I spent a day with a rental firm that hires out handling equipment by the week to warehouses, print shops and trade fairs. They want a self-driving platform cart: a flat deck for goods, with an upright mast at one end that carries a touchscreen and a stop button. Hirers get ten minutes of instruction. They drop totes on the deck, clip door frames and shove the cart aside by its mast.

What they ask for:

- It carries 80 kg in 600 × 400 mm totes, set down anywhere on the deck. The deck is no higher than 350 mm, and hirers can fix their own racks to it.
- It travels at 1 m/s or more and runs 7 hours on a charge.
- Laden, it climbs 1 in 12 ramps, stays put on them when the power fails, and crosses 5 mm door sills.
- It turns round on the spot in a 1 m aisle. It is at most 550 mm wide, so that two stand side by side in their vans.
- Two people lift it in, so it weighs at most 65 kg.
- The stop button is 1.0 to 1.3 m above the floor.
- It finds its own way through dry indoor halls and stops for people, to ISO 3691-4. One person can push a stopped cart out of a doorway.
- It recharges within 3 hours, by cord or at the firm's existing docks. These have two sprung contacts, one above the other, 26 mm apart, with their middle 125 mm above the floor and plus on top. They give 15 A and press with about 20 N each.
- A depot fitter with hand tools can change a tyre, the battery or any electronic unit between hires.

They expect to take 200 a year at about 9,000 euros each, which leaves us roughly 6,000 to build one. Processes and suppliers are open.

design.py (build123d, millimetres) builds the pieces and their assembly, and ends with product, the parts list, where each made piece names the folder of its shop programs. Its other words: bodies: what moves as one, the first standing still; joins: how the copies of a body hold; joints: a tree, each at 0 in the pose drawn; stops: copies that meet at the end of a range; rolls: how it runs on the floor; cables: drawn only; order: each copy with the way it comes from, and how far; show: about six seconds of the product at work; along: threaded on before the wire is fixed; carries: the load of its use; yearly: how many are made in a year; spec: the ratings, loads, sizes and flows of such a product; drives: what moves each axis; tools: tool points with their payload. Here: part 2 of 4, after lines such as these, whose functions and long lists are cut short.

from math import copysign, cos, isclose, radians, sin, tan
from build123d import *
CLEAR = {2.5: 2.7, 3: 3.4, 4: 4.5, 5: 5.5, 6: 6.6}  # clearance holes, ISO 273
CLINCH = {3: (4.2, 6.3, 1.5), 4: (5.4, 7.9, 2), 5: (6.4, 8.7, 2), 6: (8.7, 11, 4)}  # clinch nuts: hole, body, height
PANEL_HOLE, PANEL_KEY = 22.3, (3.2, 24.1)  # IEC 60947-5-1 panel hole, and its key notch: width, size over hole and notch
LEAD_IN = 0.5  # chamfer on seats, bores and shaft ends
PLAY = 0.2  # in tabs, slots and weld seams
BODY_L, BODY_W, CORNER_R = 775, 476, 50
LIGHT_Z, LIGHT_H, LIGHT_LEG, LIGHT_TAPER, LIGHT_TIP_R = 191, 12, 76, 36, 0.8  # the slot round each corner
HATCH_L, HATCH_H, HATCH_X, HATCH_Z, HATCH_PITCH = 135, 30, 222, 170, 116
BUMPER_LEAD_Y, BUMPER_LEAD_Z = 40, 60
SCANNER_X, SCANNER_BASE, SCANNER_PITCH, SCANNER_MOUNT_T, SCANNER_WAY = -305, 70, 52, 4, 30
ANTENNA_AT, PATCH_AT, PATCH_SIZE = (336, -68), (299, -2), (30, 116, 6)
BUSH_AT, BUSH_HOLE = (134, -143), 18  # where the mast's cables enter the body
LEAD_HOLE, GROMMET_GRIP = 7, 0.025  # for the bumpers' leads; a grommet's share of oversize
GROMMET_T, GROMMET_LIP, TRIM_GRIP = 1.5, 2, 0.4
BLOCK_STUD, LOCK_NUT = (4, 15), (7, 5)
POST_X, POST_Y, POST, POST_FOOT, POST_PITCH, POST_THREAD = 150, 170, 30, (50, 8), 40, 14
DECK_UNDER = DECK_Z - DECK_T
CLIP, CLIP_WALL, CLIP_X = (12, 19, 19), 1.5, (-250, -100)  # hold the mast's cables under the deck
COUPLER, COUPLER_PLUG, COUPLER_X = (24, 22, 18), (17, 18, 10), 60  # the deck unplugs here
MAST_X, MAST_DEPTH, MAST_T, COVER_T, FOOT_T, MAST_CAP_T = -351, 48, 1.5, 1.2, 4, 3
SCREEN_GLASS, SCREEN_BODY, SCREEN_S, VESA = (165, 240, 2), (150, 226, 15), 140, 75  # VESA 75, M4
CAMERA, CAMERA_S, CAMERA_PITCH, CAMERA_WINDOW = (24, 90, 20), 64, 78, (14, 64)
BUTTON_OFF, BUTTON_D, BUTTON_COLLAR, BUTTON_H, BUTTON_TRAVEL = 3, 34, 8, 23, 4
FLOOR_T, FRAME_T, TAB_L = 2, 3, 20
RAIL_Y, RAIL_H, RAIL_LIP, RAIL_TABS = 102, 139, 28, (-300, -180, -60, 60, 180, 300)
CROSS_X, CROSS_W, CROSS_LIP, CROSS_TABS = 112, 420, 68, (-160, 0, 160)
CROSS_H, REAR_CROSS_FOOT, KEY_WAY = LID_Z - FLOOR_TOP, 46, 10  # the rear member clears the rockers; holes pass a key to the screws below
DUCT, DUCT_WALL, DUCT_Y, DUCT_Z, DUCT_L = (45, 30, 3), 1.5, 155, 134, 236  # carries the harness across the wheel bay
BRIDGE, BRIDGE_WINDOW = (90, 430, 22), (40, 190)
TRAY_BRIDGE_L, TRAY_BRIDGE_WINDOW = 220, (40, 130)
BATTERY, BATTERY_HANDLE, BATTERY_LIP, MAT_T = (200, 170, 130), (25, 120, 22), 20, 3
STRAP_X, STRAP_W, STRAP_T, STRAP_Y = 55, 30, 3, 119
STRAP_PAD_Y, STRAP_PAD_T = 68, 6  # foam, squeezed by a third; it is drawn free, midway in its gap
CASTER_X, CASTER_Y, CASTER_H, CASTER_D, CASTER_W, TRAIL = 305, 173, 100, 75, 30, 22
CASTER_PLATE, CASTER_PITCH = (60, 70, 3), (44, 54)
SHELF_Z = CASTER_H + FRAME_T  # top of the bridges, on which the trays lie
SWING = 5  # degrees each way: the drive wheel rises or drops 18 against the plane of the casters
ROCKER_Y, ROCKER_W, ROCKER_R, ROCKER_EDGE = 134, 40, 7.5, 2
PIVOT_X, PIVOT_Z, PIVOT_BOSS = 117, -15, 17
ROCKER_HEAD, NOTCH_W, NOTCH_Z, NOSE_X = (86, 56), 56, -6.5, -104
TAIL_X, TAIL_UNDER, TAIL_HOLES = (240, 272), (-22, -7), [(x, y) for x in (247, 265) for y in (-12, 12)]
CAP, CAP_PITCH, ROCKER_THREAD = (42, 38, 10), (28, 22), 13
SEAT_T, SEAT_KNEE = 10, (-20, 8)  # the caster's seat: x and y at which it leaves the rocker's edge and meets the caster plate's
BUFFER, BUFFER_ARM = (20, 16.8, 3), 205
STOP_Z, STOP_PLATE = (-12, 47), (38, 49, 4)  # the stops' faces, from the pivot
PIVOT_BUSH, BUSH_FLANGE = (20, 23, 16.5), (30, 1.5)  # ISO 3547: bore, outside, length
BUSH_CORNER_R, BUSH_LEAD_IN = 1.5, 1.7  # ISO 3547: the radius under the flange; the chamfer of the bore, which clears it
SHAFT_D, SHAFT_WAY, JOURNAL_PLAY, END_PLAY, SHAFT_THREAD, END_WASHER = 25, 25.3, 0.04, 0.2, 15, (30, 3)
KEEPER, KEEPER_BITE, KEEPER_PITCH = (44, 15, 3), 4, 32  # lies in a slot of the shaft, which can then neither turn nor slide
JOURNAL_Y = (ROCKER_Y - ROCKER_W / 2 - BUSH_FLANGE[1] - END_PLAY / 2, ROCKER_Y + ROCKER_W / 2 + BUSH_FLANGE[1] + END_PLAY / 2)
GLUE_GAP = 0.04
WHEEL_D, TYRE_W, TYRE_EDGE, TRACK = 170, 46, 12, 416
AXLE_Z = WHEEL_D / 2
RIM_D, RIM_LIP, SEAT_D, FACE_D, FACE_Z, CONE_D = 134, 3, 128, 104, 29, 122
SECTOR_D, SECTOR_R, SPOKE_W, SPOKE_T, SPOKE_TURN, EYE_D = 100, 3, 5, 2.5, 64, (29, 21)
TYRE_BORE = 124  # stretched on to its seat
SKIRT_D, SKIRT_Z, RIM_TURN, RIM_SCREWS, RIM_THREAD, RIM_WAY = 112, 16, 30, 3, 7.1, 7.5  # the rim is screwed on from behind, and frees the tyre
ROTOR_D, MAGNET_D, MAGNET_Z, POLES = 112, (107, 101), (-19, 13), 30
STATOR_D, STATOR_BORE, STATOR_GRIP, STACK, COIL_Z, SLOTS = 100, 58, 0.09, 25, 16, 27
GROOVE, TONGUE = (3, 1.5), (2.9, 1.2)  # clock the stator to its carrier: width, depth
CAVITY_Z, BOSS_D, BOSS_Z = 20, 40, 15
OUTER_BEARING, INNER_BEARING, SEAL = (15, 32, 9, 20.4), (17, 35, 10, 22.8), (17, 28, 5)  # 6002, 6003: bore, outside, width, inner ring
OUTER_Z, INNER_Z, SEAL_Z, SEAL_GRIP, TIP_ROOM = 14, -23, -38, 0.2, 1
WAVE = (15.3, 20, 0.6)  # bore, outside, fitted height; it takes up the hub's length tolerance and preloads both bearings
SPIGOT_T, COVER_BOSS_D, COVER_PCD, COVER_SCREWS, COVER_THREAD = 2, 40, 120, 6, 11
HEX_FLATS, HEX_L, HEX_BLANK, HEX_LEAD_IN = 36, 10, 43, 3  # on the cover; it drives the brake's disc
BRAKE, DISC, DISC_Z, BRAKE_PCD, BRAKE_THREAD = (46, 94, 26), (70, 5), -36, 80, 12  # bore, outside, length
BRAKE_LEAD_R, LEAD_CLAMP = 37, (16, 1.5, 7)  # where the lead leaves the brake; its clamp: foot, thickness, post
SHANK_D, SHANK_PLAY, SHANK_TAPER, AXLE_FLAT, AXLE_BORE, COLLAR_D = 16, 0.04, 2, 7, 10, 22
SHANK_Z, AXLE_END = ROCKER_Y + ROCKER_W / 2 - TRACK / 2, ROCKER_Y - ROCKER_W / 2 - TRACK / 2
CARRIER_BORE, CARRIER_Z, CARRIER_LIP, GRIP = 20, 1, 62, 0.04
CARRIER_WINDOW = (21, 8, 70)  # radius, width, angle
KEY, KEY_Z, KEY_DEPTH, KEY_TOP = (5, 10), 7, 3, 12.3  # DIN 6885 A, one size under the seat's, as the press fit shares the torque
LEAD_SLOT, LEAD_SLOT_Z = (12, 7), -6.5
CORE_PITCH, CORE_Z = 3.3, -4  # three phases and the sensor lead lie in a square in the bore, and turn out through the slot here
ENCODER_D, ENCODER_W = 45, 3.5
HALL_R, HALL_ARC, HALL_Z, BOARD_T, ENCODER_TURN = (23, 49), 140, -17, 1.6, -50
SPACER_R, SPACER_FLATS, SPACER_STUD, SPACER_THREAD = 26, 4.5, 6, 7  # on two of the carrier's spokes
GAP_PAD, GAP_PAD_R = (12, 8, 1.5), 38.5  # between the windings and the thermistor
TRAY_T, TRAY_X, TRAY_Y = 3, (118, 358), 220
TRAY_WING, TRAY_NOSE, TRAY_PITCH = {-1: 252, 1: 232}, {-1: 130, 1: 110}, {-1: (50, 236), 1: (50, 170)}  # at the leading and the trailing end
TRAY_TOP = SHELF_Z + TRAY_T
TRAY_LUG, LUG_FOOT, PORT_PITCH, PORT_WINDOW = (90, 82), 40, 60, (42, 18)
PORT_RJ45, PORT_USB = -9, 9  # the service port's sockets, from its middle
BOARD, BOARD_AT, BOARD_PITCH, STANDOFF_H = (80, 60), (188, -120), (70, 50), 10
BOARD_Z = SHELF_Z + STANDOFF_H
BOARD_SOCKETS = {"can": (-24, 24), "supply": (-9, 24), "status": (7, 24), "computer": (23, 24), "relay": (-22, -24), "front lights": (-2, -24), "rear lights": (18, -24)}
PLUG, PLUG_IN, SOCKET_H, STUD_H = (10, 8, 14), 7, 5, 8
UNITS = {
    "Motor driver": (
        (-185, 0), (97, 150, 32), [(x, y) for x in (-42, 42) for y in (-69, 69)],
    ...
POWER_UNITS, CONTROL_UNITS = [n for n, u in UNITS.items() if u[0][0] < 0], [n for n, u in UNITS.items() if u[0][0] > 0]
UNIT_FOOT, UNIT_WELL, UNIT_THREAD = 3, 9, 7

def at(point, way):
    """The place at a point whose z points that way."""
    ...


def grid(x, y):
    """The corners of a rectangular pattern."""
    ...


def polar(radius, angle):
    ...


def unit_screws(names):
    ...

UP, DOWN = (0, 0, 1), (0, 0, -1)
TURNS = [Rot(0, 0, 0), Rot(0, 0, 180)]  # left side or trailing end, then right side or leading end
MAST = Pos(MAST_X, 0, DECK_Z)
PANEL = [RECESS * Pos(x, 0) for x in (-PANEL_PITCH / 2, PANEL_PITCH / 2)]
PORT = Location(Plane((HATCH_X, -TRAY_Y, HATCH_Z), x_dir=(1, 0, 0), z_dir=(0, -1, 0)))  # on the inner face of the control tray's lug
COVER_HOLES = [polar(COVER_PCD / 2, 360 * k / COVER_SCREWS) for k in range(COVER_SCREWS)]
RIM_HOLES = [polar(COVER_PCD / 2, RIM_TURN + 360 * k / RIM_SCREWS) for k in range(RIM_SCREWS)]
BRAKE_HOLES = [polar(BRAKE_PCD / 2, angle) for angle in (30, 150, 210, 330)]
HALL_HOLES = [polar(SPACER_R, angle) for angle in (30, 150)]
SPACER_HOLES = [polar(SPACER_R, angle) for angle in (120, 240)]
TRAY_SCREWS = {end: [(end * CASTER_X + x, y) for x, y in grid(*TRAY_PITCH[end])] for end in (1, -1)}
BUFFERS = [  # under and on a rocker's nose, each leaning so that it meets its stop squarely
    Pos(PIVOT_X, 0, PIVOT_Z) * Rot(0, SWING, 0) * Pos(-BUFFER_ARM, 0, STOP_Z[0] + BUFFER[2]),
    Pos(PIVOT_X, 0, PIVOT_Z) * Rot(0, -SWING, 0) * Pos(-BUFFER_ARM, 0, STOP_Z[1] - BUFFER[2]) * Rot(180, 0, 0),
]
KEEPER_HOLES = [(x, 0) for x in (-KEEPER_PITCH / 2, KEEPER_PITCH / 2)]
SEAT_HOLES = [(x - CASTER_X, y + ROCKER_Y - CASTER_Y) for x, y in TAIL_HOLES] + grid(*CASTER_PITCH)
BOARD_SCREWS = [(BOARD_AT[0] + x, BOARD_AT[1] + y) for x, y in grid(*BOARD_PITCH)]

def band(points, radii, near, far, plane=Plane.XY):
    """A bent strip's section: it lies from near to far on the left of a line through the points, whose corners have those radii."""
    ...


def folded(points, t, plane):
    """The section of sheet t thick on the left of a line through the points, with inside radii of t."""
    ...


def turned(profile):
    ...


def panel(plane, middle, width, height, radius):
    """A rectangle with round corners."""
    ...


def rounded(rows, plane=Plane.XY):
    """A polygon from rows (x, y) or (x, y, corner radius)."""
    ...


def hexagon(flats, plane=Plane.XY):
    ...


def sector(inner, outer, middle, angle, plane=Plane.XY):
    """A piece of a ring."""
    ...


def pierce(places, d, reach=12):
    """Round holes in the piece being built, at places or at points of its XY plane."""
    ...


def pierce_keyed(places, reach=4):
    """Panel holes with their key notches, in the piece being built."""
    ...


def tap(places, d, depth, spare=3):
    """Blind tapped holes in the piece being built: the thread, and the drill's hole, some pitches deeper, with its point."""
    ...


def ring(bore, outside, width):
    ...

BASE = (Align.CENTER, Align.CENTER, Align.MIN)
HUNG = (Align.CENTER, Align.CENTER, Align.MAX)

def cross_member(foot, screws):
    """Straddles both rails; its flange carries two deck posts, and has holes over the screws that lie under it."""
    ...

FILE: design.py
def make_rear_cross_member():
    with BuildPart() as member:
        add(cross_member(REAR_CROSS_FOOT, unit_screws(CONTROL_UNITS) + BOARD_SCREWS))
        pierce([(BUSH_AT[0] - CROSS_X, BUSH_AT[1], CROSS_H)], BUSH_HOLE)
    return member.part


def make_stop_plate():
    """Welded into the corner between rail and cross member; a rocker's nose swings between two."""
    length, width, t = STOP_PLATE
    with BuildPart() as plate:
        with BuildSketch():
            Rectangle(length, width, align=(Align.MIN, Align.CENTER))
            Rectangle(2 * FRAME_T, TAB_L)
        extrude(amount=t / 2, both=True)
    return plate.part


def bridge(length, window, end):
    """A channel across the rails, open downward, to which a tray is screwed."""
    half, depth = BRIDGE[0] / 2, BRIDGE[2]
    with BuildPart() as channel:
        extrude(folded([(half, -depth), (half, 0), (-half, 0), (-half, -depth)], FRAME_T, Plane.XZ), amount=length / 2, both=True)
        extrude(panel(Plane.XY, (0, 0), *window, 8), amount=-FRAME_T, mode=Mode.SUBTRACT)
        pierce(grid(*TRAY_PITCH[end]), CLINCH[4][0])
    return channel.part


def make_caster_bridge():
    """It has a leading caster under each end."""
    with BuildPart() as channel:
        add(bridge(BRIDGE[1], BRIDGE_WINDOW, -1))
        pierce([(x, side * CASTER_Y + y) for side in (-1, 1) for x, y in grid(*CASTER_PITCH)], CLEAR[6] + 0.4)
    return channel.part


def make_tray_bridge():
    return bridge(TRAY_BRIDGE_L, TRAY_BRIDGE_WINDOW, 1)


def make_battery_tray():
    x, y = BATTERY[0] / 2 + 1 + FLOOR_T, BATTERY[1] / 2 + 1 + FLOOR_T
    with BuildPart() as tray:
        extrude(folded([(-x, BATTERY_LIP), (-x, 0), (x, 0), (x, BATTERY_LIP)], FLOOR_T, Plane.XZ), amount=y / 3, both=True)
        extrude(folded([(-y, BATTERY_LIP), (-y, 0), (y, 0), (y, BATTERY_LIP)], FLOOR_T, Plane.YZ), amount=x / 3, both=True)
    return tray.part


def make_battery_mat():
    with BuildPart() as mat:
        extrude(panel(Plane.XY, (0, 0), BATTERY[0] - 4, BATTERY[1] - 4, 5), amount=MAT_T)
    return mat.part


def make_battery_strap():
    with BuildPart() as strap:
        extrude(panel(Plane.XY, (0, 0), STRAP_W, 2 * (RAIL_Y + RAIL_LIP), 4), amount=STRAP_T)
        pierce([(0, -STRAP_Y), (0, STRAP_Y)], CLEAR[4] + 1)
    return strap.part


def make_strap_pad():
    with BuildPart() as pad:
        extrude(panel(Plane.XY, (0, 0), STRAP_W, STRAP_W, 4), amount=-STRAP_PAD_T)
    return pad.part


def tray(end, units):
    """Wide beside the cross member, narrow between the casters, with an upturned lug at one side."""
    wing, nose, edge = TRAY_WING[end], TRAY_NOSE[end], TRAY_Y - TRAY_T
    half = [(TRAY_X[0], edge, 6), (wing, edge), (wing, nose, 6), (TRAY_X[1], nose, 6)]
    outline, y = half + [(x, -y, *radius) for x, y, *radius in reversed(half)], -TRAY_Y - TRAY_T
    turn = TURNS[end < 0]
    with BuildPart() as sheet:
        extrude(rounded(outline, Plane(turn)), amount=TRAY_T, dir=UP)
        extrude(folded([(y, TRAY_LUG[1]), (y, 0), (y + LUG_FOOT, 0)], TRAY_T, Plane(turn * Plane.YZ.offset(HATCH_X).location)), amount=TRAY_LUG[0] / 2, both=True)
        pierce(unit_screws(units), CLINCH[4][0])
        pierce(TRAY_SCREWS[end], CLEAR[4] + 0.5)
    return sheet.part


def make_power_tray():
    """Its lug holds the main switch and the charging socket behind a window of the shell."""
    with BuildPart() as sheet:
        add(tray(-1, POWER_UNITS))
        pierce_keyed([Pos(0, 0, -SHELF_Z) * place for place in PANEL])
    return sheet.part


def make_control_tray():
    """Its lug holds the service port behind the hatch."""
    port = Pos(0, 0, -SHELF_Z) * PORT
    with BuildPart() as sheet:
        add(tray(1, CONTROL_UNITS))
        extrude(panel(Plane(port), (0, 0), *PORT_WINDOW, 3), amount=TRAY_T, mode=Mode.SUBTRACT)
        pierce([port * Pos(x, 0) for x in (-PORT_PITCH / 2, PORT_PITCH / 2)], CLEAR[4])
        pierce(BOARD_SCREWS, CLINCH[3][0])
    return sheet.part


def make_controller_board():
    with BuildPart() as board:
        extrude(panel(Plane.XY, (0, 0), *BOARD, 3), amount=BOARD_T)
        pierce(grid(*BOARD_PITCH), 3.2)
    return board.part


# ---------------------------------------------------------------- rockers


def nose_z(buffer, x):
    """The height of the nose's face on which that buffer sits."""
    rise = copysign(tan(radians(SWING)), buffer.position.Z)
    return buffer.position.Z + rise * (x - buffer.position.X)


HEAD_X, HEAD_Z, TAIL_Z, BEAM_Z = ROCKER_HEAD[0] / 2, ROCKER_HEAD[1] / 2, CASTER_H - AXLE_Z, PIVOT_Z + PIVOT_BOSS
ROCKER_OUTLINE = [
    (-HEAD_X, -HEAD_Z, ROCKER_EDGE), (-NOTCH_W / 2, -HEAD_Z, ROCKER_EDGE), (-NOTCH_W / 2, NOTCH_Z, ROCKER_R), (NOTCH_W / 2, NOTCH_Z, ROCKER_R), (NOTCH_W / 2, -HEAD_Z, ROCKER_EDGE),  # notch for the cap
    (PIVOT_X, PIVOT_Z - PIVOT_BOSS), (TAIL_X[0], TAIL_UNDER[0]), (TAIL_X[1], TAIL_UNDER[1], ROCKER_EDGE), (TAIL_X[1], TAIL_Z, ROCKER_EDGE), (TAIL_X[0], TAIL_Z, ROCKER_EDGE),  # tail
    (TAIL_X[0], BEAM_Z, ROCKER_R), (HEAD_X, BEAM_Z, ROCKER_R), (HEAD_X, HEAD_Z, ROCKER_EDGE), (-HEAD_X, HEAD_Z, ROCKER_EDGE),  # beam and head
    (-HEAD_X, nose_z(BUFFERS[1], -HEAD_X), ROCKER_R), (NOSE_X, nose_z(BUFFERS[1], NOSE_X), ROCKER_EDGE),  # nose
    (NOSE_X, nose_z(BUFFERS[0], NOSE_X), ROCKER_EDGE), (-HEAD_X, nose_z(BUFFERS[0], -HEAD_X), ROCKER_R),
]
ROCKER_BORES = [((0, 0), SHANK_D, LEAD_IN), ((PIVOT_X, PIVOT_Z), PIVOT_BUSH[1], BUSH_LEAD_IN)]


def make_rocker():
    """The same on both sides. The axle's bore breaks into the notch, so that the cap bears on the axle's flat."""
    with BuildPart() as rocker:
        extrude(rounded(ROCKER_OUTLINE, Plane.XZ), amount=ROCKER_W / 2, both=True)
        for (x, z), d, lead_in in ROCKER_BORES:
            with Locations(*[at((x, side * ROCKER_W / 2, z), (0, side, 0)) for side in (-1, 1)]):
                CounterSinkHole(d / 2, d / 2 + lead_in, counter_sink_angle=90)
        pierce([at((x, 0, z), (0, 1, 0)) for x, z in BRAKE_HOLES], CLEAR[5], ROCKER_W)
        tap([at((x, y, NOTCH_Z), DOWN) for x, y in grid(*CAP_PITCH)], 6, ROCKER_THREAD)
        tap([Pos(x, y, TAIL_Z) for x, y in TAIL_HOLES], 6, ROCKER_THREAD)
    return rocker.part


def make_caster_seat():
    """Lies on a rocker's tail and reaches out over the caster; its origin is on the swivel's axis."""
    x, y, root = CASTER_PLATE[0] / 2, CASTER_PLATE[1] / 2, TAIL_X[0] - CASTER_X
    inner, outer = (ROCKER_Y + side * ROCKER_W / 2 - CASTER_Y for side in (-1, 1))
    outline = [(root, inner), (SEAT_KNEE[0], inner), (x, -y), (x, y), (-x, y), (-x, SEAT_KNEE[1]), (root, outer)]
    with BuildPart() as seat:
        extrude(rounded([(*corner, 5) for corner in outline]), amount=SEAT_T / 2, both=True)
        pierce(SEAT_HOLES, CLEAR[6])
    return seat.part


JOURNAL_D = PIVOT_BUSH[0] - JOURNAL_PLAY
SHAFT_HALF = [(SHAFT_D, JOURNAL_Y[0], LEAD_IN), (JOURNAL_D, JOURNAL_Y[0]), (JOURNAL_D, JOURNAL_Y[1], 2 * LEAD_IN), (0, JOURNAL_Y[1])]
SHAFT_PROFILE = [(d, -z, *broken) for d, z, *broken in reversed(SHAFT_HALF)] + SHAFT_HALF
KEEPER_SLOT_Z, KEEPER_SLOT_W = RAIL_Y + FRAME_T + KEEPER[2] / 2, KEEPER[2] + 2 * PLAY


def make_pivot_shaft():
    """Passes through both rails, and carries a rocker on each end."""
    with BuildPart() as shaft:
        revolve(turned(SHAFT_PROFILE), Axis.Z)
        tap([at((0, 0, side * JOURNAL_Y[1]), (0, 0, side)) for side in (-1, 1)], 6, SHAFT_THREAD)
        with Locations((0, SHAFT_D / 2, KEEPER_SLOT_Z)):
            Box(SHAFT_D, 2 * (KEEPER_BITE + PLAY), KEEPER_SLOT_W, mode=Mode.SUBTRACT)
    return shaft.part


def make_keeper():
    with BuildPart() as keeper:
        extrude(panel(Plane.XY, (0, 0), *KEEPER[:2], 2), amount=KEEPER[2])
        pierce(KEEPER_HOLES, CLEAR[4])
    return keeper.part


def make_end_washer():
    return ring(CLEAR[6], *END_WASHER)


def make_pivot_bush():
    (bore, outside, length), (flange, t) = PIVOT_BUSH, BUSH_FLANGE
    with BuildPart() as bush:
        revolve(turned([(bore, t), (flange, t), (flange, 0), (outside + GRIP, 0), (outside + GRIP, t - length), (bore, t - length)]), Axis.Z)
        fillet(bush.edges().filter_by(GeomType.CIRCLE).group_by(Axis.Z)[1].sort_by(SortBy.RADIUS)[0], BUSH_CORNER_R)
    return bush.part


def make_buffer():
    with BuildPart() as buffer:
        Cone(BUFFER[1] / 2, BUFFER[0] / 2, BUFFER[2], align=HUNG)
    return buffer.part


def make_axle_cap():
    with BuildPart() as cap:
        extrude(panel(Plane.XY, (0, 0), *CAP[:2], 3), amount=CAP[2])
        pierce(grid(*CAP_PITCH), CLEAR[6])
    return cap.part


# ---------------------------------------------------------------- hub motor

RIM_Z, OUTER_END, INNER_END = TYRE_W / 2, OUTER_Z + OUTER_BEARING[2], INNER_Z + INNER_BEARING[2]
OUTER_SEAT, INNER_SEAT = OUTER_BEARING[1] - GRIP / 2, INNER_BEARING[1] - GRIP / 2  # N7, as the outer rings turn
RING_PLAY = 0.01  # ground to g6: the inner rings stand still under the load, and slide on, so that the wave washer preloads them
OUTER_JOURNAL, INNER_JOURNAL = OUTER_BEARING[0] - RING_PLAY, INNER_BEARING[0] - RING_PLAY
RING_RELIEF = 26  # bore of the shoulders, clear of the bearings' inner rings
BORE_END, WAVE_Z, SPOKE_Z, COVER_Z = LEAD_SLOT_Z + 3, OUTER_Z - WAVE[2], FACE_Z - SPOKE_T, -RIM_Z - RIM_LIP
AXLE_PROFILE = [
    (AXLE_BORE, AXLE_END, LEAD_IN), (SHANK_D - SHANK_PLAY, AXLE_END, LEAD_IN), (SHANK_D - SHANK_PLAY, SHANK_Z),  # clamped shank
    (INNER_JOURNAL, SHANK_Z + SHANK_TAPER), (INNER_JOURNAL, INNER_END), (COLLAR_D, INNER_END), (COLLAR_D, CARRIER_Z),  # seal, bearing and collar
    (CARRIER_BORE + GRIP, CARRIER_Z), (CARRIER_BORE + GRIP, WAVE_Z, LEAD_IN), (OUTER_JOURNAL, WAVE_Z), (OUTER_JOURNAL, OUTER_END, LEAD_IN),  # carrier and bearing
    (0, OUTER_END), (0, BORE_END + 0.18 * AXLE_BORE), (AXLE_BORE, BORE_END),
]
CARRIER_PROFILE = [
    (CARRIER_BORE, CARRIER_Z, LEAD_IN), (STATOR_BORE + STATOR_GRIP, CARRIER_Z, LEAD_IN), (STATOR_BORE + STATOR_GRIP, STACK / 2),
    (CARRIER_LIP, STACK / 2), (CARRIER_LIP, OUTER_Z), (BOSS_D, OUTER_Z), (BOSS_D, OUTER_Z - 1), (CARRIER_BORE, OUTER_Z - 1, LEAD_IN),  # lip, and a recess that clears the bearing
]
HUB_PROFILE = [
    (0, SPOKE_Z - PLAY), (SECTOR_D, SPOKE_Z - PLAY, LEAD_IN), (SECTOR_D, RIM_Z - PLAY), (SKIRT_D, RIM_Z - PLAY, LEAD_IN), (SKIRT_D, SKIRT_Z),  # seat of the rim
    (SEAT_D, SKIRT_Z, LEAD_IN), (SEAT_D, -RIM_Z, LEAD_IN),  # seat of the tyre
    (ROTOR_D, -RIM_Z, LEAD_IN), (ROTOR_D, MAGNET_Z[1]), (MAGNET_D[0], MAGNET_Z[1]), (MAGNET_D[0], BOSS_Z),  # seat of the magnet ring
    (OUTER_SEAT, BOSS_Z, LEAD_IN), (OUTER_SEAT, OUTER_END), (RING_RELIEF, OUTER_END), (RING_RELIEF, OUTER_END + TIP_ROOM), (0, OUTER_END + TIP_ROOM),
]
RIM_PROFILE = [
    (EYE_D[1], FACE_Z), (FACE_D, FACE_Z), (CONE_D, RIM_Z + RIM_LIP), (RIM_D, RIM_Z + RIM_LIP, LEAD_IN), (RIM_D, RIM_Z),
    (SEAT_D, RIM_Z), (SEAT_D, SKIRT_Z, LEAD_IN), (SKIRT_D + PLAY, SKIRT_Z, LEAD_IN), (SKIRT_D + PLAY, RIM_Z),  # skirt under the tyre
    (SECTOR_D + 2 * GRIP, RIM_Z, LEAD_IN), (SECTOR_D + 2 * GRIP, SPOKE_Z), (EYE_D[1], SPOKE_Z),
]
COVER_PROFILE = [
    (SEAL[1], SEAL_Z, LEAD_IN), (HEX_BLANK, SEAL_Z, HEX_LEAD_IN), (HEX_BLANK, COVER_Z), (RIM_D, COVER_Z, LEAD_IN), (RIM_D, -RIM_Z),  # outside
    (ROTOR_D - GRIP, -RIM_Z), (ROTOR_D - GRIP, SPIGOT_T - RIM_Z, LEAD_IN), (COVER_BOSS_D, SPIGOT_T - RIM_Z), (COVER_BOSS_D, INNER_END, LEAD_IN),  # spigot and boss
    (INNER_SEAT, INNER_END, LEAD_IN), (INNER_SEAT, INNER_Z), (RING_RELIEF, INNER_Z), (RING_RELIEF, SEAL_Z + SEAL[2]), (SEAL[1], SEAL_Z + SEAL[2]),
]


def axle_slot(z, length, width, y=0):
    with BuildSketch(Plane.XZ.offset(-y)) as slot:
        with Locations((0, z)):
            SlotOverall(length, width, rotation=90)
    return slot.sketch


def make_axle():
    """Hollow up to the slot where the leads come out to the stator."""
    with BuildPart() as axle:
        revolve(turned(AXLE_PROFILE), Axis.Z)
        with Locations((0, -AXLE_FLAT, AXLE_END)):
            Box(SHANK_D, SHANK_D, SHANK_Z - AXLE_END, align=(Align.CENTER, Align.MAX, Align.MIN), mode=Mode.SUBTRACT)
        extrude(axle_slot(LEAD_SLOT_Z, *LEAD_SLOT), amount=COLLAR_D, both=True, mode=Mode.SUBTRACT)
        extrude(axle_slot(KEY_Z, KEY[1], KEY[0], CARRIER_BORE / 2 - KEY_DEPTH), amount=-COLLAR_D, mode=Mode.SUBTRACT)
    return axle.part


def make_axle_potting():
    """Injected round the four leads: it seals the axle's bore, and is their grommet and relief."""
    with BuildPart() as potting:
        extrude(axle_slot(LEAD_SLOT_Z, *[size - GLUE_GAP for size in LEAD_SLOT]), amount=COLLAR_D, both=True)
        Cylinder(COLLAR_D / 2, STACK * 2, mode=Mode.INTERSECT)
        with Locations((0, 0, AXLE_END)):
            Cylinder((AXLE_BORE - GLUE_GAP) / 2, LEAD_SLOT_Z - AXLE_END, align=BASE)
        for x, y in grid(CORE_PITCH, CORE_PITCH):
            with BuildLine(Plane.YZ.offset(x)) as way:
                FilletPolyline((y, AXLE_END), (y, CORE_Z), (copysign(COLLAR_D, y), CORE_Z), radius=BEND * THIN)
            with BuildSketch(Plane.XY.offset(AXLE_END)):
                with Locations((x, y)):
                    Circle(THIN / 2 + PLAY / 4)
            sweep(path=way.line, mode=Mode.SUBTRACT)
    return potting.part


def carrier_window():
    radius, width, angle = CARRIER_WINDOW
    with BuildLine() as way:
        CenterArc((0, 0), radius, 180 - angle / 2, angle)
    with BuildSketch() as window:
        SlotArc(way.line.edge(), width)
    return window.sketch


def make_stator_carrier():
    """A three-spoked wheel, keyed to the axle, with a lip for the stator to stop on and a groove that clocks it."""
    window = carrier_window()
    with BuildPart() as carrier:
        revolve(turned(CARRIER_PROFILE), Axis.Z)
        with BuildSketch():
            with PolarLocations(0, 3):
                add(window)
            Rectangle(KEY_TOP, KEY[0], align=(Align.MIN, Align.CENTER))
            with Locations((STATOR_BORE / 2 - GROOVE[1], 0)):
                Rectangle(CARRIER_LIP, GROOVE[0], align=(Align.MIN, Align.CENTER))
        extrude(amount=OUTER_Z, mode=Mode.SUBTRACT)
        tap([at((x, y, CARRIER_Z), DOWN) for x, y in SPACER_HOLES], 2.5, SPACER_THREAD)
    return carrier.part


def make_hub_shell():
    """The rotor's housing and the tyre's seat; the step on its face centres the spoked rim."""
    with BuildPart() as shell:
        revolve(turned(HUB_PROFILE), Axis.Z)
        revolve(turned([(BOSS_D, BOSS_Z), (MAGNET_D[0], BOSS_Z), (MAGNET_D[0], CAVITY_Z), (BOSS_D, CAVITY_Z)]), Axis.Z, mode=Mode.SUBTRACT)  # room for the windings
        tap([at((x, y, -RIM_Z), DOWN) for x, y in COVER_HOLES], 4, COVER_THREAD)
        pierce(RIM_HOLES, CLEAR[4], RIM_Z)
    return shell.part


def rim_windows():
    """The three sectors between the spokes."""
    with BuildSketch(Plane.XY.offset(FACE_Z)) as windows:
        Circle(SECTOR_D / 2)
        Circle(EYE_D[0] / 2, mode=Mode.SUBTRACT)
        with PolarLocations(SECTOR_D / 2, 3):
            Rectangle(SECTOR_D, SPOKE_W, mode=Mode.SUBTRACT)
        fillet(windows.vertices(), SECTOR_R)
    return windows.sketch


def make_wheel_rim():
    """The spoked outer flange, which keeps the tyre on the shell."""
    with BuildPart() as rim:
        revolve(turned(RIM_PROFILE), Axis.Z)
        extrude(rim_windows(), amount=-2 * SPOKE_T, mode=Mode.SUBTRACT)
        tap([at((x, y, SKIRT_Z), DOWN) for x, y in RIM_HOLES], 4, RIM_THREAD, spare=2)
    return rim.part


def make_hub_cover():
    """Centred by its spigot; it carries the inner bearing, the seal and the encoder's ring, and drives the brake's disc."""
    with BuildPart() as cover:
        revolve(turned(COVER_PROFILE), Axis.Z)
        pierce([(x, y, COVER_Z) for x, y in COVER_HOLES], CLEAR[4], RIM_LIP)
        pierce([(x, y, COVER_Z) for x, y in RIM_HOLES], RIM_WAY, RIM_LIP)
        with BuildSketch(Plane.XY.offset(SEAL_Z)):
            Circle(HEX_BLANK)
            add(hexagon(HEX_FLATS), mode=Mode.SUBTRACT)
        extrude(amount=HEX_L, mode=Mode.SUBTRACT)
    return cover.part


def make_hall_board():
    with BuildPart() as board:
        extrude(sector(*HALL_R, 90, HALL_ARC), amount=BOARD_T, dir=UP)
        pierce(HALL_HOLES, CLEAR[2.5])
    return board.part


def make_hall_spacer():
    with BuildPart() as spacer:
        extrude(hexagon(SPACER_FLATS), amount=CARRIER_Z - HALL_Z)
        Cylinder(2.5 / 2, SPACER_STUD, align=HUNG)
        pierce([(0, 0, CARRIER_Z - HALL_Z)], 2.5, SPACER_THREAD)
    return spacer.part


def make_gap_pad():
    with BuildPart() as pad:
        Box(*GAP_PAD, align=HUNG)
    return pad.part


def make_brake():
    """Magnet, springs, armature and end plate are drawn as one, round the room of the disc."""
    (bore, outside, length), room = BRAKE, DISC[0] + 2
    back, front = DISC_Z - PLAY - SHANK_Z, DISC_Z + DISC[1] + PLAY - SHANK_Z
    with BuildPart() as brake:
        revolve(turned([(bore, 0), (outside, 0, 1), (outside, length, 1), (bore, length), (bore, front), (room, front), (room, back), (bore, back)]), Axis.Z)
        pierce(BRAKE_HOLES, 5, BRAKE_THREAD)
    return brake.part


def make_brake_disc():
    with BuildPart() as disc:
        Cylinder(DISC[0] / 2, DISC[1], align=BASE)
        extrude(hexagon(HEX_FLATS + PLAY / 2), amount=DISC[1], mode=Mode.SUBTRACT)
    return disc.part


def make_tyre():
    with BuildPart() as tyre:
        Cylinder(WHEEL_D / 2, TYRE_W)
        fillet(tyre.edges().filter_by(GeomType.CIRCLE), TYRE_EDGE)
        Hole(TYRE_BORE / 2)
    return tyre.part


def make_stator_core():
    with BuildPart() as core:
        with BuildSketch():
            Circle(STATOR_D / 2)
            Circle(STATOR_D / 2 - 2.5, mode=Mode.SUBTRACT)
            with PolarLocations(STATOR_D / 2, SLOTS, 180 / SLOTS):
                Rectangle(8, 2, mode=Mode.SUBTRACT)
            with PolarLocations(40, SLOTS):
                Rectangle(17, 4)
            Circle(33)
            Circle(STATOR_BORE / 2, mode=Mode.SUBTRACT)
            with Locations((STATOR_BORE / 2, 0)):
                Rectangle(2 * TONGUE[1], TONGUE[0])
        extrude(amount=STACK / 2, both=True)
    return core.part


def make_stator_winding():
    with BuildPart() as coil:
        with BuildSketch(Plane.YZ.offset(34)):
            RectangleRounded(7.6, 2 * COIL_Z, 3)
            Rectangle(4, STACK, mode=Mode.SUBTRACT)
        extrude(amount=13)
    with BuildPart() as winding:
        revolve(turned([(67, -COIL_Z + 1), (71, -COIL_Z + 1), (71, -COIL_Z + 3), (67, -COIL_Z + 3)]), Axis.Z)
        with PolarLocations(0, SLOTS):
            add(coil.part)
    return winding.part


def make_magnet_ring():
    with BuildPart() as rotor:
        with BuildSketch():
            Circle(ROTOR_D / 2 - GRIP)
            Circle(MAGNET_D[1] / 2, mode=Mode.SUBTRACT)
            with PolarLocations(MAGNET_D[1] / 2, POLES):
                Rectangle(MAGNET_D[0] - MAGNET_D[1], 1, mode=Mode.SUBTRACT)
        extrude(amount=MAGNET_Z[1] - MAGNET_Z[0])
    return rotor.part


def make_encoder_head():
    with BuildPart() as head:
        extrude(sector(ENCODER_D / 2 + 0.5, STATOR_BORE / 2 - 0.5, 0, 24), amount=6, dir=UP)
    return head.part


def make_key():
    with BuildPart() as key:
        with BuildSketch():
            SlotOverall(KEY[1], KEY[0], rotation=90)
        extrude(amount=KEY[0])
    return key.part


# ---------------------------------------------------------------- bought units

PLATE_UNDER = CASTER_H - CASTER_PLATE[2]


def make_caster_plate():
    with BuildPart() as plate:
        extrude(panel(Plane.XY.offset(PLATE_UNDER), (0, 0), *CASTER_PLATE[:2], 5), amount=CASTER_PLATE[2])
        with Locations((0, 0, PLATE_UNDER)):
            Cylinder(24, 6, align=HUNG)
            with GridLocations(*CASTER_PITCH, 2, 2):
                Cylinder(5, 4, align=HUNG)
        pierce([(x, y, PLATE_UNDER) for x, y in grid(*CASTER_PITCH)], 6)
    return plate.part


def make_caster_fork():
    axle, crown = (-TRAIL, CASTER_D / 2), PLATE_UNDER - 6
    with BuildPart() as fork:
        with BuildSketch(Plane.XZ):
            with Locations(axle):
                Circle(12)
            with Locations((-16, crown - 8), (16, crown - 8)):
                Circle(4)
            make_hull()
            with Locations(axle):
                Circle(4, mode=Mode.SUBTRACT)
        extrude(amount=CASTER_W / 2 + 5, both=True)
        with Locations((0, 0, crown - 8)):
            Box(CASTER_H, CASTER_W + 4, CASTER_H, align=HUNG, mode=Mode.SUBTRACT)
            Cylinder(26, 8, align=BASE)
    return fork.part


def make_caster_wheel():
    with BuildPart() as wheel:
        Cylinder(CASTER_D / 2, CASTER_W)
        fillet(wheel.edges().filter_by(GeomType.CIRCLE), 6)
        with Locations((0, 0, CASTER_W / 2), (0, 0, -CASTER_W / 2)):
            Cylinder(27, 6, mode=Mode.SUBTRACT)
        Cylinder(11, CASTER_W + 3.6)
        Hole(4.05)
    return wheel.part


def make_caster_axle():
    with BuildPart() as axle:
        Cylinder(4, CASTER_W + 10)
        with BuildSketch(Plane.XY.offset(CASTER_W / 2 + 5)):
            RegularPolygon(6.5, 6, major_radius=False)
        extrude(amount=5)
        mirror(about=Plane.XY)
    return axle.part


def plug_section(margin=0):
    """A plug's outline; its cut corner is the key."""
    with BuildSketch() as section:
        Rectangle(PLUG[0] + 2 * margin, PLUG[1] + 2 * margin)
        chamfer(section.vertices().sort_by(Axis((0, 0, 0), (1, 1, 0)))[-1], 2)
    return section.face()


def make_plug():
    with BuildPart() as plug:
        extrude(plug_section(GRIP / 2), amount=PLUG[2])
    return plug.part

def make_unit(name, fins=0):
    """A case that is screwed down from above, with keyed sockets and stud terminals on top."""
    _, (length, width, height), screws, sockets, studs = UNITS[name]
    with BuildPart() as unit:
        extrude(panel(Plane.XY, (0, 0), length, width, 3), amount=height)
        if fins:
            with Locations((0, 0, height)), GridLocations(6, 0, fins, 1):
                Box(3, width / 2, 6, align=HUNG, mode=Mode.SUBTRACT)
        if name == "Speaker":
            with Locations((-3, 3, height)):
                Cone(8, 20, 6, align=HUNG, mode=Mode.SUBTRACT)
        if sockets:
            extrude([Pos(x, y, height) * plug_section(1.2) for x, y in sockets.values()], amount=SOCKET_H)
            extrude([Pos(x, y, height + SOCKET_H) * plug_section() for x, y in sockets.values()], amount=-PLUG_IN, mode=Mode.SUBTRACT)
        if studs:
            with Locations(*[(x, y, height) for x, y in studs.values()]):
                Cylinder(4.5, STUD_H / 2, align=BASE)
                Cylinder(3, STUD_H, align=BASE)
        with Locations(*[(x, y, height) for x, y in screws]):
            CounterBoreHole(CLEAR[4] / 2, UNIT_WELL / 2, height - UNIT_FOOT)
    return unit.part


BATTERY_POLES, BATTERY_POLE_Z, BATTERY_POLE_L = (60, 25, 0), 110, 6  # plus, minus, and the socket of the BMS


def make_battery():
    width, length, height = BATTERY_HANDLE
    top = BATTERY[2]
    with BuildPart() as battery:
        Box(*BATTERY, align=BASE)
        fillet(battery.edges().filter_by(Axis.Z), 6)
        with Locations(*[at((-BATTERY[0] / 2, y, BATTERY_POLE_Z), (-1, 0, 0)) for y in BATTERY_POLES]):
            Cylinder(7, BATTERY_POLE_L, align=BASE)
        bow = [(length / 2, top), (length / 2, top + height), (-length / 2, top + height), (-length / 2, top)]
        extrude(band(bow, [12, 12], 0, 3, Plane.YZ), amount=width / 2, both=True)
    return battery.part


def make_scanner():
    with BuildPart() as scanner:
        extrude(panel(Plane.XY, (0, 0), SCANNER_BASE - 4, SCANNER_BASE - 4, 6), amount=24)
        revolve(turned([(0, 24), (60, 24), (56, 42), (58, 42), (58, 50, 2), (0, 50)]), Axis.Z)
        Cylinder(10, 6, align=HUNG)
        pierce(grid(SCANNER_PITCH, SCANNER_PITCH), 4, UNIT_THREAD + 1)
    return scanner.part


SCREEN_SOCKET = (-45, 0, -SCREEN_BODY[2] - 9)


def make_screen():
    with BuildPart() as screen:
        extrude(panel(Plane.XY, (0, 0), *SCREEN_GLASS[:2], 5), amount=SCREEN_GLASS[2])
        extrude(panel(Plane.XY.offset(SCREEN_GLASS[2]), (0, 0), 136, 217, 0.5), amount=-0.3, mode=Mode.SUBTRACT)
        extrude(panel(Plane.XY, (0, 0), *SCREEN_BODY[:2], 3), amount=-SCREEN_BODY[2])
        with Locations((SCREEN_SOCKET[0], 0, -SCREEN_BODY[2])):
            Box(24, 16, 13, align=(Align.MIN, Align.CENTER, Align.MAX))
        pierce([(x, y, -SCREEN_BODY[2]) for x, y in grid(VESA, VESA)], 4, UNIT_THREAD + 1)
    return screen.part


def make_camera():
    with BuildPart() as camera:
        extrude(panel(Plane.XY, (0, 0), *CAMERA[:2], 5), amount=-CAMERA[2])
        extrude(panel(Plane.XY, (0, 0), *CAMERA_WINDOW, 5.5), amount=MAST_T)
        pierce([(0, y, MAST_T) for y in (-24, 0, 24)], 8, 0.5)
        pierce([(0, -CAMERA_PITCH / 2), (0, CAMERA_PITCH / 2)], 3, 6)
    return camera.part


BARREL_D, BARREL_THREAD, BARREL_L = 22, 14, 30


def barrel():
    """The body of a 22 mm panel device, with its bezel and the lug that keeps it from turning."""
    with BuildPart() as body:
        revolve(turned([(0, 3), (27, 3, 0.8), (27, 0), (BARREL_D, 0), (BARREL_D, -BARREL_THREAD), (20, -BARREL_THREAD), (20, -BARREL_L), (0, -BARREL_L)]), Axis.Z)
        Box(PANEL_KEY[0] - PLAY, PANEL_KEY[1] - PANEL_HOLE / 2 - PLAY, 2.5, align=(Align.CENTER, Align.MIN, Align.MAX))
    return body.part


def make_stop_button():
    with BuildPart() as body:
        add(barrel())
        Cylinder(BARREL_D / 2, BUTTON_COLLAR, align=BASE)
        pierce([(0, 0, BUTTON_COLLAR)], 16.2, 10)
    return body.part


def make_stop_button_cap():
    skirt, brim = BUTTON_COLLAR + BUTTON_TRAVEL, BUTTON_H - 2
    with BuildPart() as cap:
        with BuildSketch(Plane.XZ):
            with BuildLine():
                Polyline((0, BUTTON_H), (0, skirt - 10), (8, skirt - 10), (8, skirt), (11, skirt), (BUTTON_D / 2, brim - 4), (BUTTON_D / 2, brim))
                TangentArc((0, BUTTON_H), (BUTTON_D / 2, brim), tangent=(1, 0))
            make_face()
        revolve(axis=Axis.Z)
    return cap.part


def make_main_switch():
    """Its contact housing is drawn no wider than its neck."""
    with BuildPart() as switch:
        add(barrel())
        Cylinder(9, 5, align=BASE)
        extrude(panel(Plane.XY, (0, 0), 5, 18, 2), amount=10)
    return switch.part


def make_reset_button():
    with BuildPart() as button:
        add(barrel())
        Cylinder(9, 5, align=BASE)
    return button.part


def make_charging_socket():
    """Its three contacts are sleeves, sunk in the insert."""
    with BuildPart() as socket:
        add(barrel())
        pierce([(0, 0, 3)], 16, 4)
        pierce([polar(4.5, angle) for angle in (90, 210, 330)], 2.6, 12)
    return socket.part


def make_hex_nut(bore, flats, height):
    with BuildPart() as nut:
        with BuildSketch():
            RegularPolygon(flats / 2, 6, major_radius=False, rotation=30)
            Circle(bore / 2, mode=Mode.SUBTRACT)
        extrude(amount=height)
    return nut.part


PORT_DEPTH = 24


def make_service_port():
    with BuildPart() as port:
        extrude(panel(Plane.XY, (0, 0), PORT_PITCH + 12, 22, 4), amount=-UNIT_THREAD)
        extrude(panel(Plane.XY, (0, 0), PORT_WINDOW[0] - 2, PORT_WINDOW[1] - 1, 3), amount=-PORT_DEPTH)
        with BuildSketch():
            with Locations((PORT_RJ45, 0)):
                Rectangle(12, 9)  # RJ45
            with Locations((PORT_USB, 0)):
                Rectangle(12.5, 5)  # USB A
        extrude(amount=-12, mode=Mode.SUBTRACT)
        pierce([(-PORT_PITCH / 2, 0), (PORT_PITCH / 2, 0)], 4, UNIT_THREAD)
    return port.part


SMA_D, SMA_L, SMA_H = 6.35, 10, 14


def make_antenna_socket():
    with BuildPart() as socket:
        revolve(turned([(0, SMA_H), (9, SMA_H, 0.5), (9, 4), (7, 4), (7, 2), (10, 2), (10, 0), (SMA_D, 0), (SMA_D, -SMA_L), (0, -SMA_L)]), Axis.Z)
    return socket.part


def make_rod_antenna():
    """Folded down at its knuckle, under the deck."""
    with BuildPart() as antenna:
        Cylinder(4.5, 9, align=BASE)
        with Locations(at((0, 0, 5), (0, 1, 0))):
            Cone(4, 3, 105, align=BASE)
    return antenna.part


def make_patch_antenna():
    with BuildPart() as antenna:
        extrude(panel(Plane.XY, (0, 0), *PATCH_SIZE[:2], 8), amount=PATCH_SIZE[2])
        chamfer(antenna.edges().group_by(Axis.Z)[-1], 1.5)
    return antenna.part


def make_grommet(hole, bore, length):
    """Its far lip is left off."""
    outside, lip = hole + GROMMET_GRIP * hole, hole + 2 * GROMMET_LIP
    with BuildPart() as grommet:
        revolve(turned([(bore, GROMMET_T), (lip, GROMMET_T), (lip, 0), (outside, 0), (outside, -length), (bore, -length)]), Axis.Z)
    return grommet.part


def make_edge_trim(window, depth):
    """Lines a window that cables pass; its far lip is left off."""
    width, height, radius = window
    lip, wall, way = (panel(Plane.XY, (0, 0), width + 2 * off, height + 2 * off, radius + off) for off in (GROMMET_LIP, TRIM_GRIP / 2, -GROMMET_T))
    with BuildPart() as trim:
        extrude(lip, amount=GROMMET_T)
        extrude(wall, amount=-depth)
        extrude(way, amount=depth, both=True, mode=Mode.SUBTRACT)
    return trim.part


def make_cable_duct():
    """Base and lid are drawn as one."""
    width, height, radius = DUCT
    with BuildPart() as duct:
        with BuildSketch(Plane.YZ):
            RectangleRounded(width + GRIP, height + GRIP, radius)
            RectangleRounded(width - 2 * DUCT_WALL, height - 2 * DUCT_WALL, radius - DUCT_WALL, mode=Mode.SUBTRACT)
        extrude(amount=DUCT_L / 2, both=True)
    return duct.part


def make_mast_socket():
    length = COUPLER[0]
    with BuildPart() as socket:
        with Locations((0, 0, DECK_UNDER - DECK_LANE)):
            Box(*COUPLER, align=HUNG)
        extrude(panel(Plane.YZ.offset(length / 2), (0, 0), *COUPLER_PLUG[1:], 2), amount=-PLUG_IN, mode=Mode.SUBTRACT)
    return socket.part


def make_mast_plug():
    length, width, height = COUPLER_PLUG
    with BuildPart() as plug:
        extrude(panel(Plane.YZ, (0, 0), width + GRIP, height + GRIP, 2), amount=length)
    return plug.part


def make_cable_clip():
    """A loop with a slit at the bottom, through which the cables are pressed."""
    length, width, height = CLIP
    with BuildPart() as clip:
        Box(length, width, height, align=HUNG)
        extrude(panel(Plane.YZ, (0, -height / 2), width - 2 * CLIP_WALL, height - 2 * CLIP_WALL, 1), amount=length, both=True, mode=Mode.SUBTRACT)
        with Locations((0, 0, -height)):
            Box(length, 2, 4 * CLIP_WALL, mode=Mode.SUBTRACT)
    return clip.part


def make_lead_clamp():
    foot, t, post = LEAD_CLAMP
    height = BRAKE_LEAD_R - HEAD_Z
    with BuildPart() as clamp:
        Box(foot, foot, t, align=BASE)
        Box(post, post, height + post / 2, align=BASE)
        pierce([at((0, 0, height), (0, 1, 0))], THIN, post)
    return clamp.part


def make_cable_tie():
    """Round a post and the mast's cables."""
    with BuildSketch() as room:
        Rectangle(POST, POST)
        with Locations((BUSH_AT[0] - POST_X, BUSH_AT[1] + POST_Y)):
            RegularPolygon(7.5, 12)
        make_hull()
    with BuildPart() as tie:
        with BuildSketch():
            add(room.sketch)
            offset(amount=1)
            with Locations((POST / 2 + 3, -POST / 2 + 5)):
                Rectangle(5, 6)
            add(room.sketch, mode=Mode.SUBTRACT)
        extrude(amount=1.8, both=True)
    return tie.part


# ---------------------------------------------------------------- standard parts


def make_screw(kind, d, length):
    """A socket screw: ISO 4762 cap, ISO 7380 button or ISO 10642 countersunk."""
    if kind == "cap":
        head = {4: 7, 5: 8.5, 6: 10}[d]
        key, top, rows = d - 1, d, [(head, d, d / 10), (head, 0), (d, 0)]
    elif kind == "button":
        head = {2.5: 4.7, 3: 5.7, 4: 7.6, 6: 10.5}[d]
        key, top, rows = {2.5: 1.5, 3: 2, 4: 2.5, 6: 4}[d], 0.55 * d, [(0.85 * d, 0.55 * d), (0.75 * head, 0.4 * d), (0.92 * head, 0.21 * d), (head, 0.08 * d), (head, 0), (d, 0)]
    else:
        key, top, rows = 4, 0, [(2.24 * d, 0), (d, -0.62 * d)]
    with BuildPart() as screw:
        revolve(turned([(0, top), *rows, (d, -length, d / 10), (0, -length)]), Axis.Z)
        with BuildSketch(Plane.XY.offset(top)):
            RegularPolygon(key / 2, 6, major_radius=False)
        extrude(amount=-0.4 * d, mode=Mode.SUBTRACT)
    return screw.part


def make_clinch_nut(d):
    shank, body, height = CLINCH[d]
    with BuildPart() as nut:
        revolve(turned([(d, -0.9), (shank, -0.9), (shank, 0), (body, 0), (body, height), (d, height)]), Axis.Z)
    return nut.part


def make_stud():
    d, length = BLOCK_STUD
    with BuildPart() as stud:
        Cylinder(d / 2, length, align=BASE)
    return stud.part


def inner_ring(bearing):
    return ring(bearing[0], bearing[3], bearing[2])


def outer_ring(bearing):
    return ring(bearing[3] + 0.1, bearing[1], bearing[2])


# ---------------------------------------------------------------- wiring, mostly

PLUGS = [(name, socket) for name, unit in UNITS.items() for socket in unit[3]]
BEND = 3.5  # bend radius, in diameters
HEAVY, DOCK, SUPPLY, DATA, SIGNAL, THIN, COAX = 6, 4, 5, 4.5, 4, 3, 2.5  # diameters; heavy, charging and phase leads are single cores
LOW_LANE, HIGH_LANE, DECK_LANE, PAD_LANE, LIGHT_LANE = 177, 187, 281, 274.5, LIGHT_Z + LIGHT_H / 2  # heights
PHASE_LANE, BRAKE_LANE = 172, 179
MOTOR_LANE, EDGE_DROP, BUSH_SPREAD = 92.5, 368, 5  # y beside the battery; x beyond the trays
RED, DARK, PALE, BLUE = "#b0241c plastic", "black rubber", "#8b8e92 plastic", "#2b62b8 plastic"


def terminal(name, key):
    """Where a lead leaves a unit's plug or stud, or a connector of the controller board."""
    if name == "Controller board":
        return Vector(*BOARD_AT, BOARD_Z + BOARD_T) + Vector(BOARD_SOCKETS[key])
    middle, size, _, sockets, studs = UNITS[name]
    above = SOCKET_H - PLUG_IN + PLUG[2] if key in sockets else STUD_H
    return Vector(*middle, TRAY_TOP + size[2] + above) + Vector({**sockets, **studs}[key])


def rise(name, key, z):
    """From a terminal straight up to a height."""
    start = terminal(name, key)
    return [start, (start.X, start.Y, z)]


def drop(name, key, z):
    return rise(name, key, z)[::-1]


def lead(d, finish, *points, carrier=None, carried=0):
    """A cable along straight runs with round corners; its first corners may ride on a wheel carrier."""
    points = [Vector(p) for p in points]
    ways = [(b - a).normalized() for a, b in zip(points, points[1:])]
    through = [(carrier or "chassis", points[0], ways[0])]
    for k, (corner, a, b) in enumerate(zip(points[1:], ways, ways[1:])):
        back = BEND * d * tan(radians(a.get_angle(b)) / 2)
        through += [(carrier if k < carried else "chassis", corner + way * off, way) for way, off in ((a, -back), (b, back))]
    through.append(("chassis", points[-1], ways[-1]))
    through = [row for row, after in zip(through, through[1:]) if (row[1] - after[1]).length > 1] + through[-1:]
    return {"d": d, "finish": finish, "through": [[body, list(point), list(way)] for body, point, way in through]}


def jumper(d, finish, start, end, z, *lane):
    """From one terminal up to a height, along a lane, and down on to another."""
    return lead(d, finish, *rise(*start, z), *[(x, y, z) for x, y in lane], *drop(*end, z))


def beside(points, offset):
    """The way of one lead in a bundle that runs through the points; the offset is square to the first run."""
    points = [Vector(p) for p in points]
    ways = [(b - a).normalized() for a, b in zip(points, points[1:])]
    found = [points[0] + offset]
    for corner, a, b in zip(points[1:], ways, ways[1:]):
        lean = offset.dot(b) / (1 + a.dot(b))
        found.append(corner + offset - a * lean)
        offset = offset - (a + b) * lean
    return found + [points[-1] + offset]


def motor_leads(side, hub):
    """Three phases and the sensor lead come out through the hollow axle, the brake's lead above it; all rise in a free loop beside the battery."""
    way, carrier, driver = copysign(1, hub.position.Y), f"{side} wheel carrier", "Motor driver"
    y, off, pads = way * MOTOR_LANE, CORE_PITCH / 2, -HALL_R[0] - 3.3
    bundle = [(hub * Pos(0, 0, CORE_Z)).position, (0, y, AXLE_Z), (-55, y, AXLE_Z), (-90, y, PHASE_LANE), (-124, y, PHASE_LANE), *drop(driver, f"{side} motor", PHASE_LANE)]
    phases = [beside(bundle, Vector(x, 0, z)) for x, z in grid(CORE_PITCH, CORE_PITCH)[1:]]
    sensors = beside(bundle, Vector(-off, 0, -off))[:-2]
    board = [(hub * Pos(way * off, pads, z)).position for z in (HALL_Z, CORE_Z)]
    coil = (hub * Pos(0, BRAKE_LEAD_R, SHANK_Z)).position
    return [
        *[lead(THIN, DARK, (*list(core[0])[:2], AXLE_Z + copysign(STATOR_BORE / 2, core[0].Z - AXLE_Z)), *core, carrier=carrier, carried=2) for core in phases],
        lead(THIN, PALE, *board, *sensors, *drop(driver, f"{side} encoder", PHASE_LANE - off), carrier=carrier, carried=3),
        lead(THIN, PALE, coil, (0, y, coil.Z), (-48, y, coil.Z), (-78, y, BRAKE_LANE), (-124, y, BRAKE_LANE), *drop(driver, f"{side} brake", BRAKE_LANE), carrier=carrier, carried=1),
    ]


def to_mast_plug(offset, z):
    """From under the bush, up beside a post, to the plug under the deck."""
    x, y = BUSH_AT[0] + offset[0], BUSH_AT[1] + offset[1]
    return [(x, y, z), (x, y, DECK_LANE), (COUPLER_X + COUPLER[0] / 2 - PLUG_IN + COUPLER_PLUG[0], y, DECK_LANE)]


def from_mast_socket(offset, x):
    """Along the deck's underside, below the pad and into the column; x is its place in the mast."""
    y = BUSH_AT[1] + offset
    return [(COUPLER_X - COUPLER[0] / 2, y, DECK_LANE), (CLIP_X[0] - 20, y, DECK_LANE), (MAST_X + x, y, PAD_LANE), (MAST_X + x, 0, PAD_LANE)]


def in_mast(limb, x, y, s):
    return (MAST * limb * Pos(x, y, s)).position


def to_edge(end):
    """Down behind the shell and out to a safety edge."""
    x, y = end * EDGE_DROP, -BUMPER_LEAD_Y
    return [(x, y, BUMPER_LEAD_Z), (end * BODY_L / 2, y, BUMPER_LEAD_Z)]
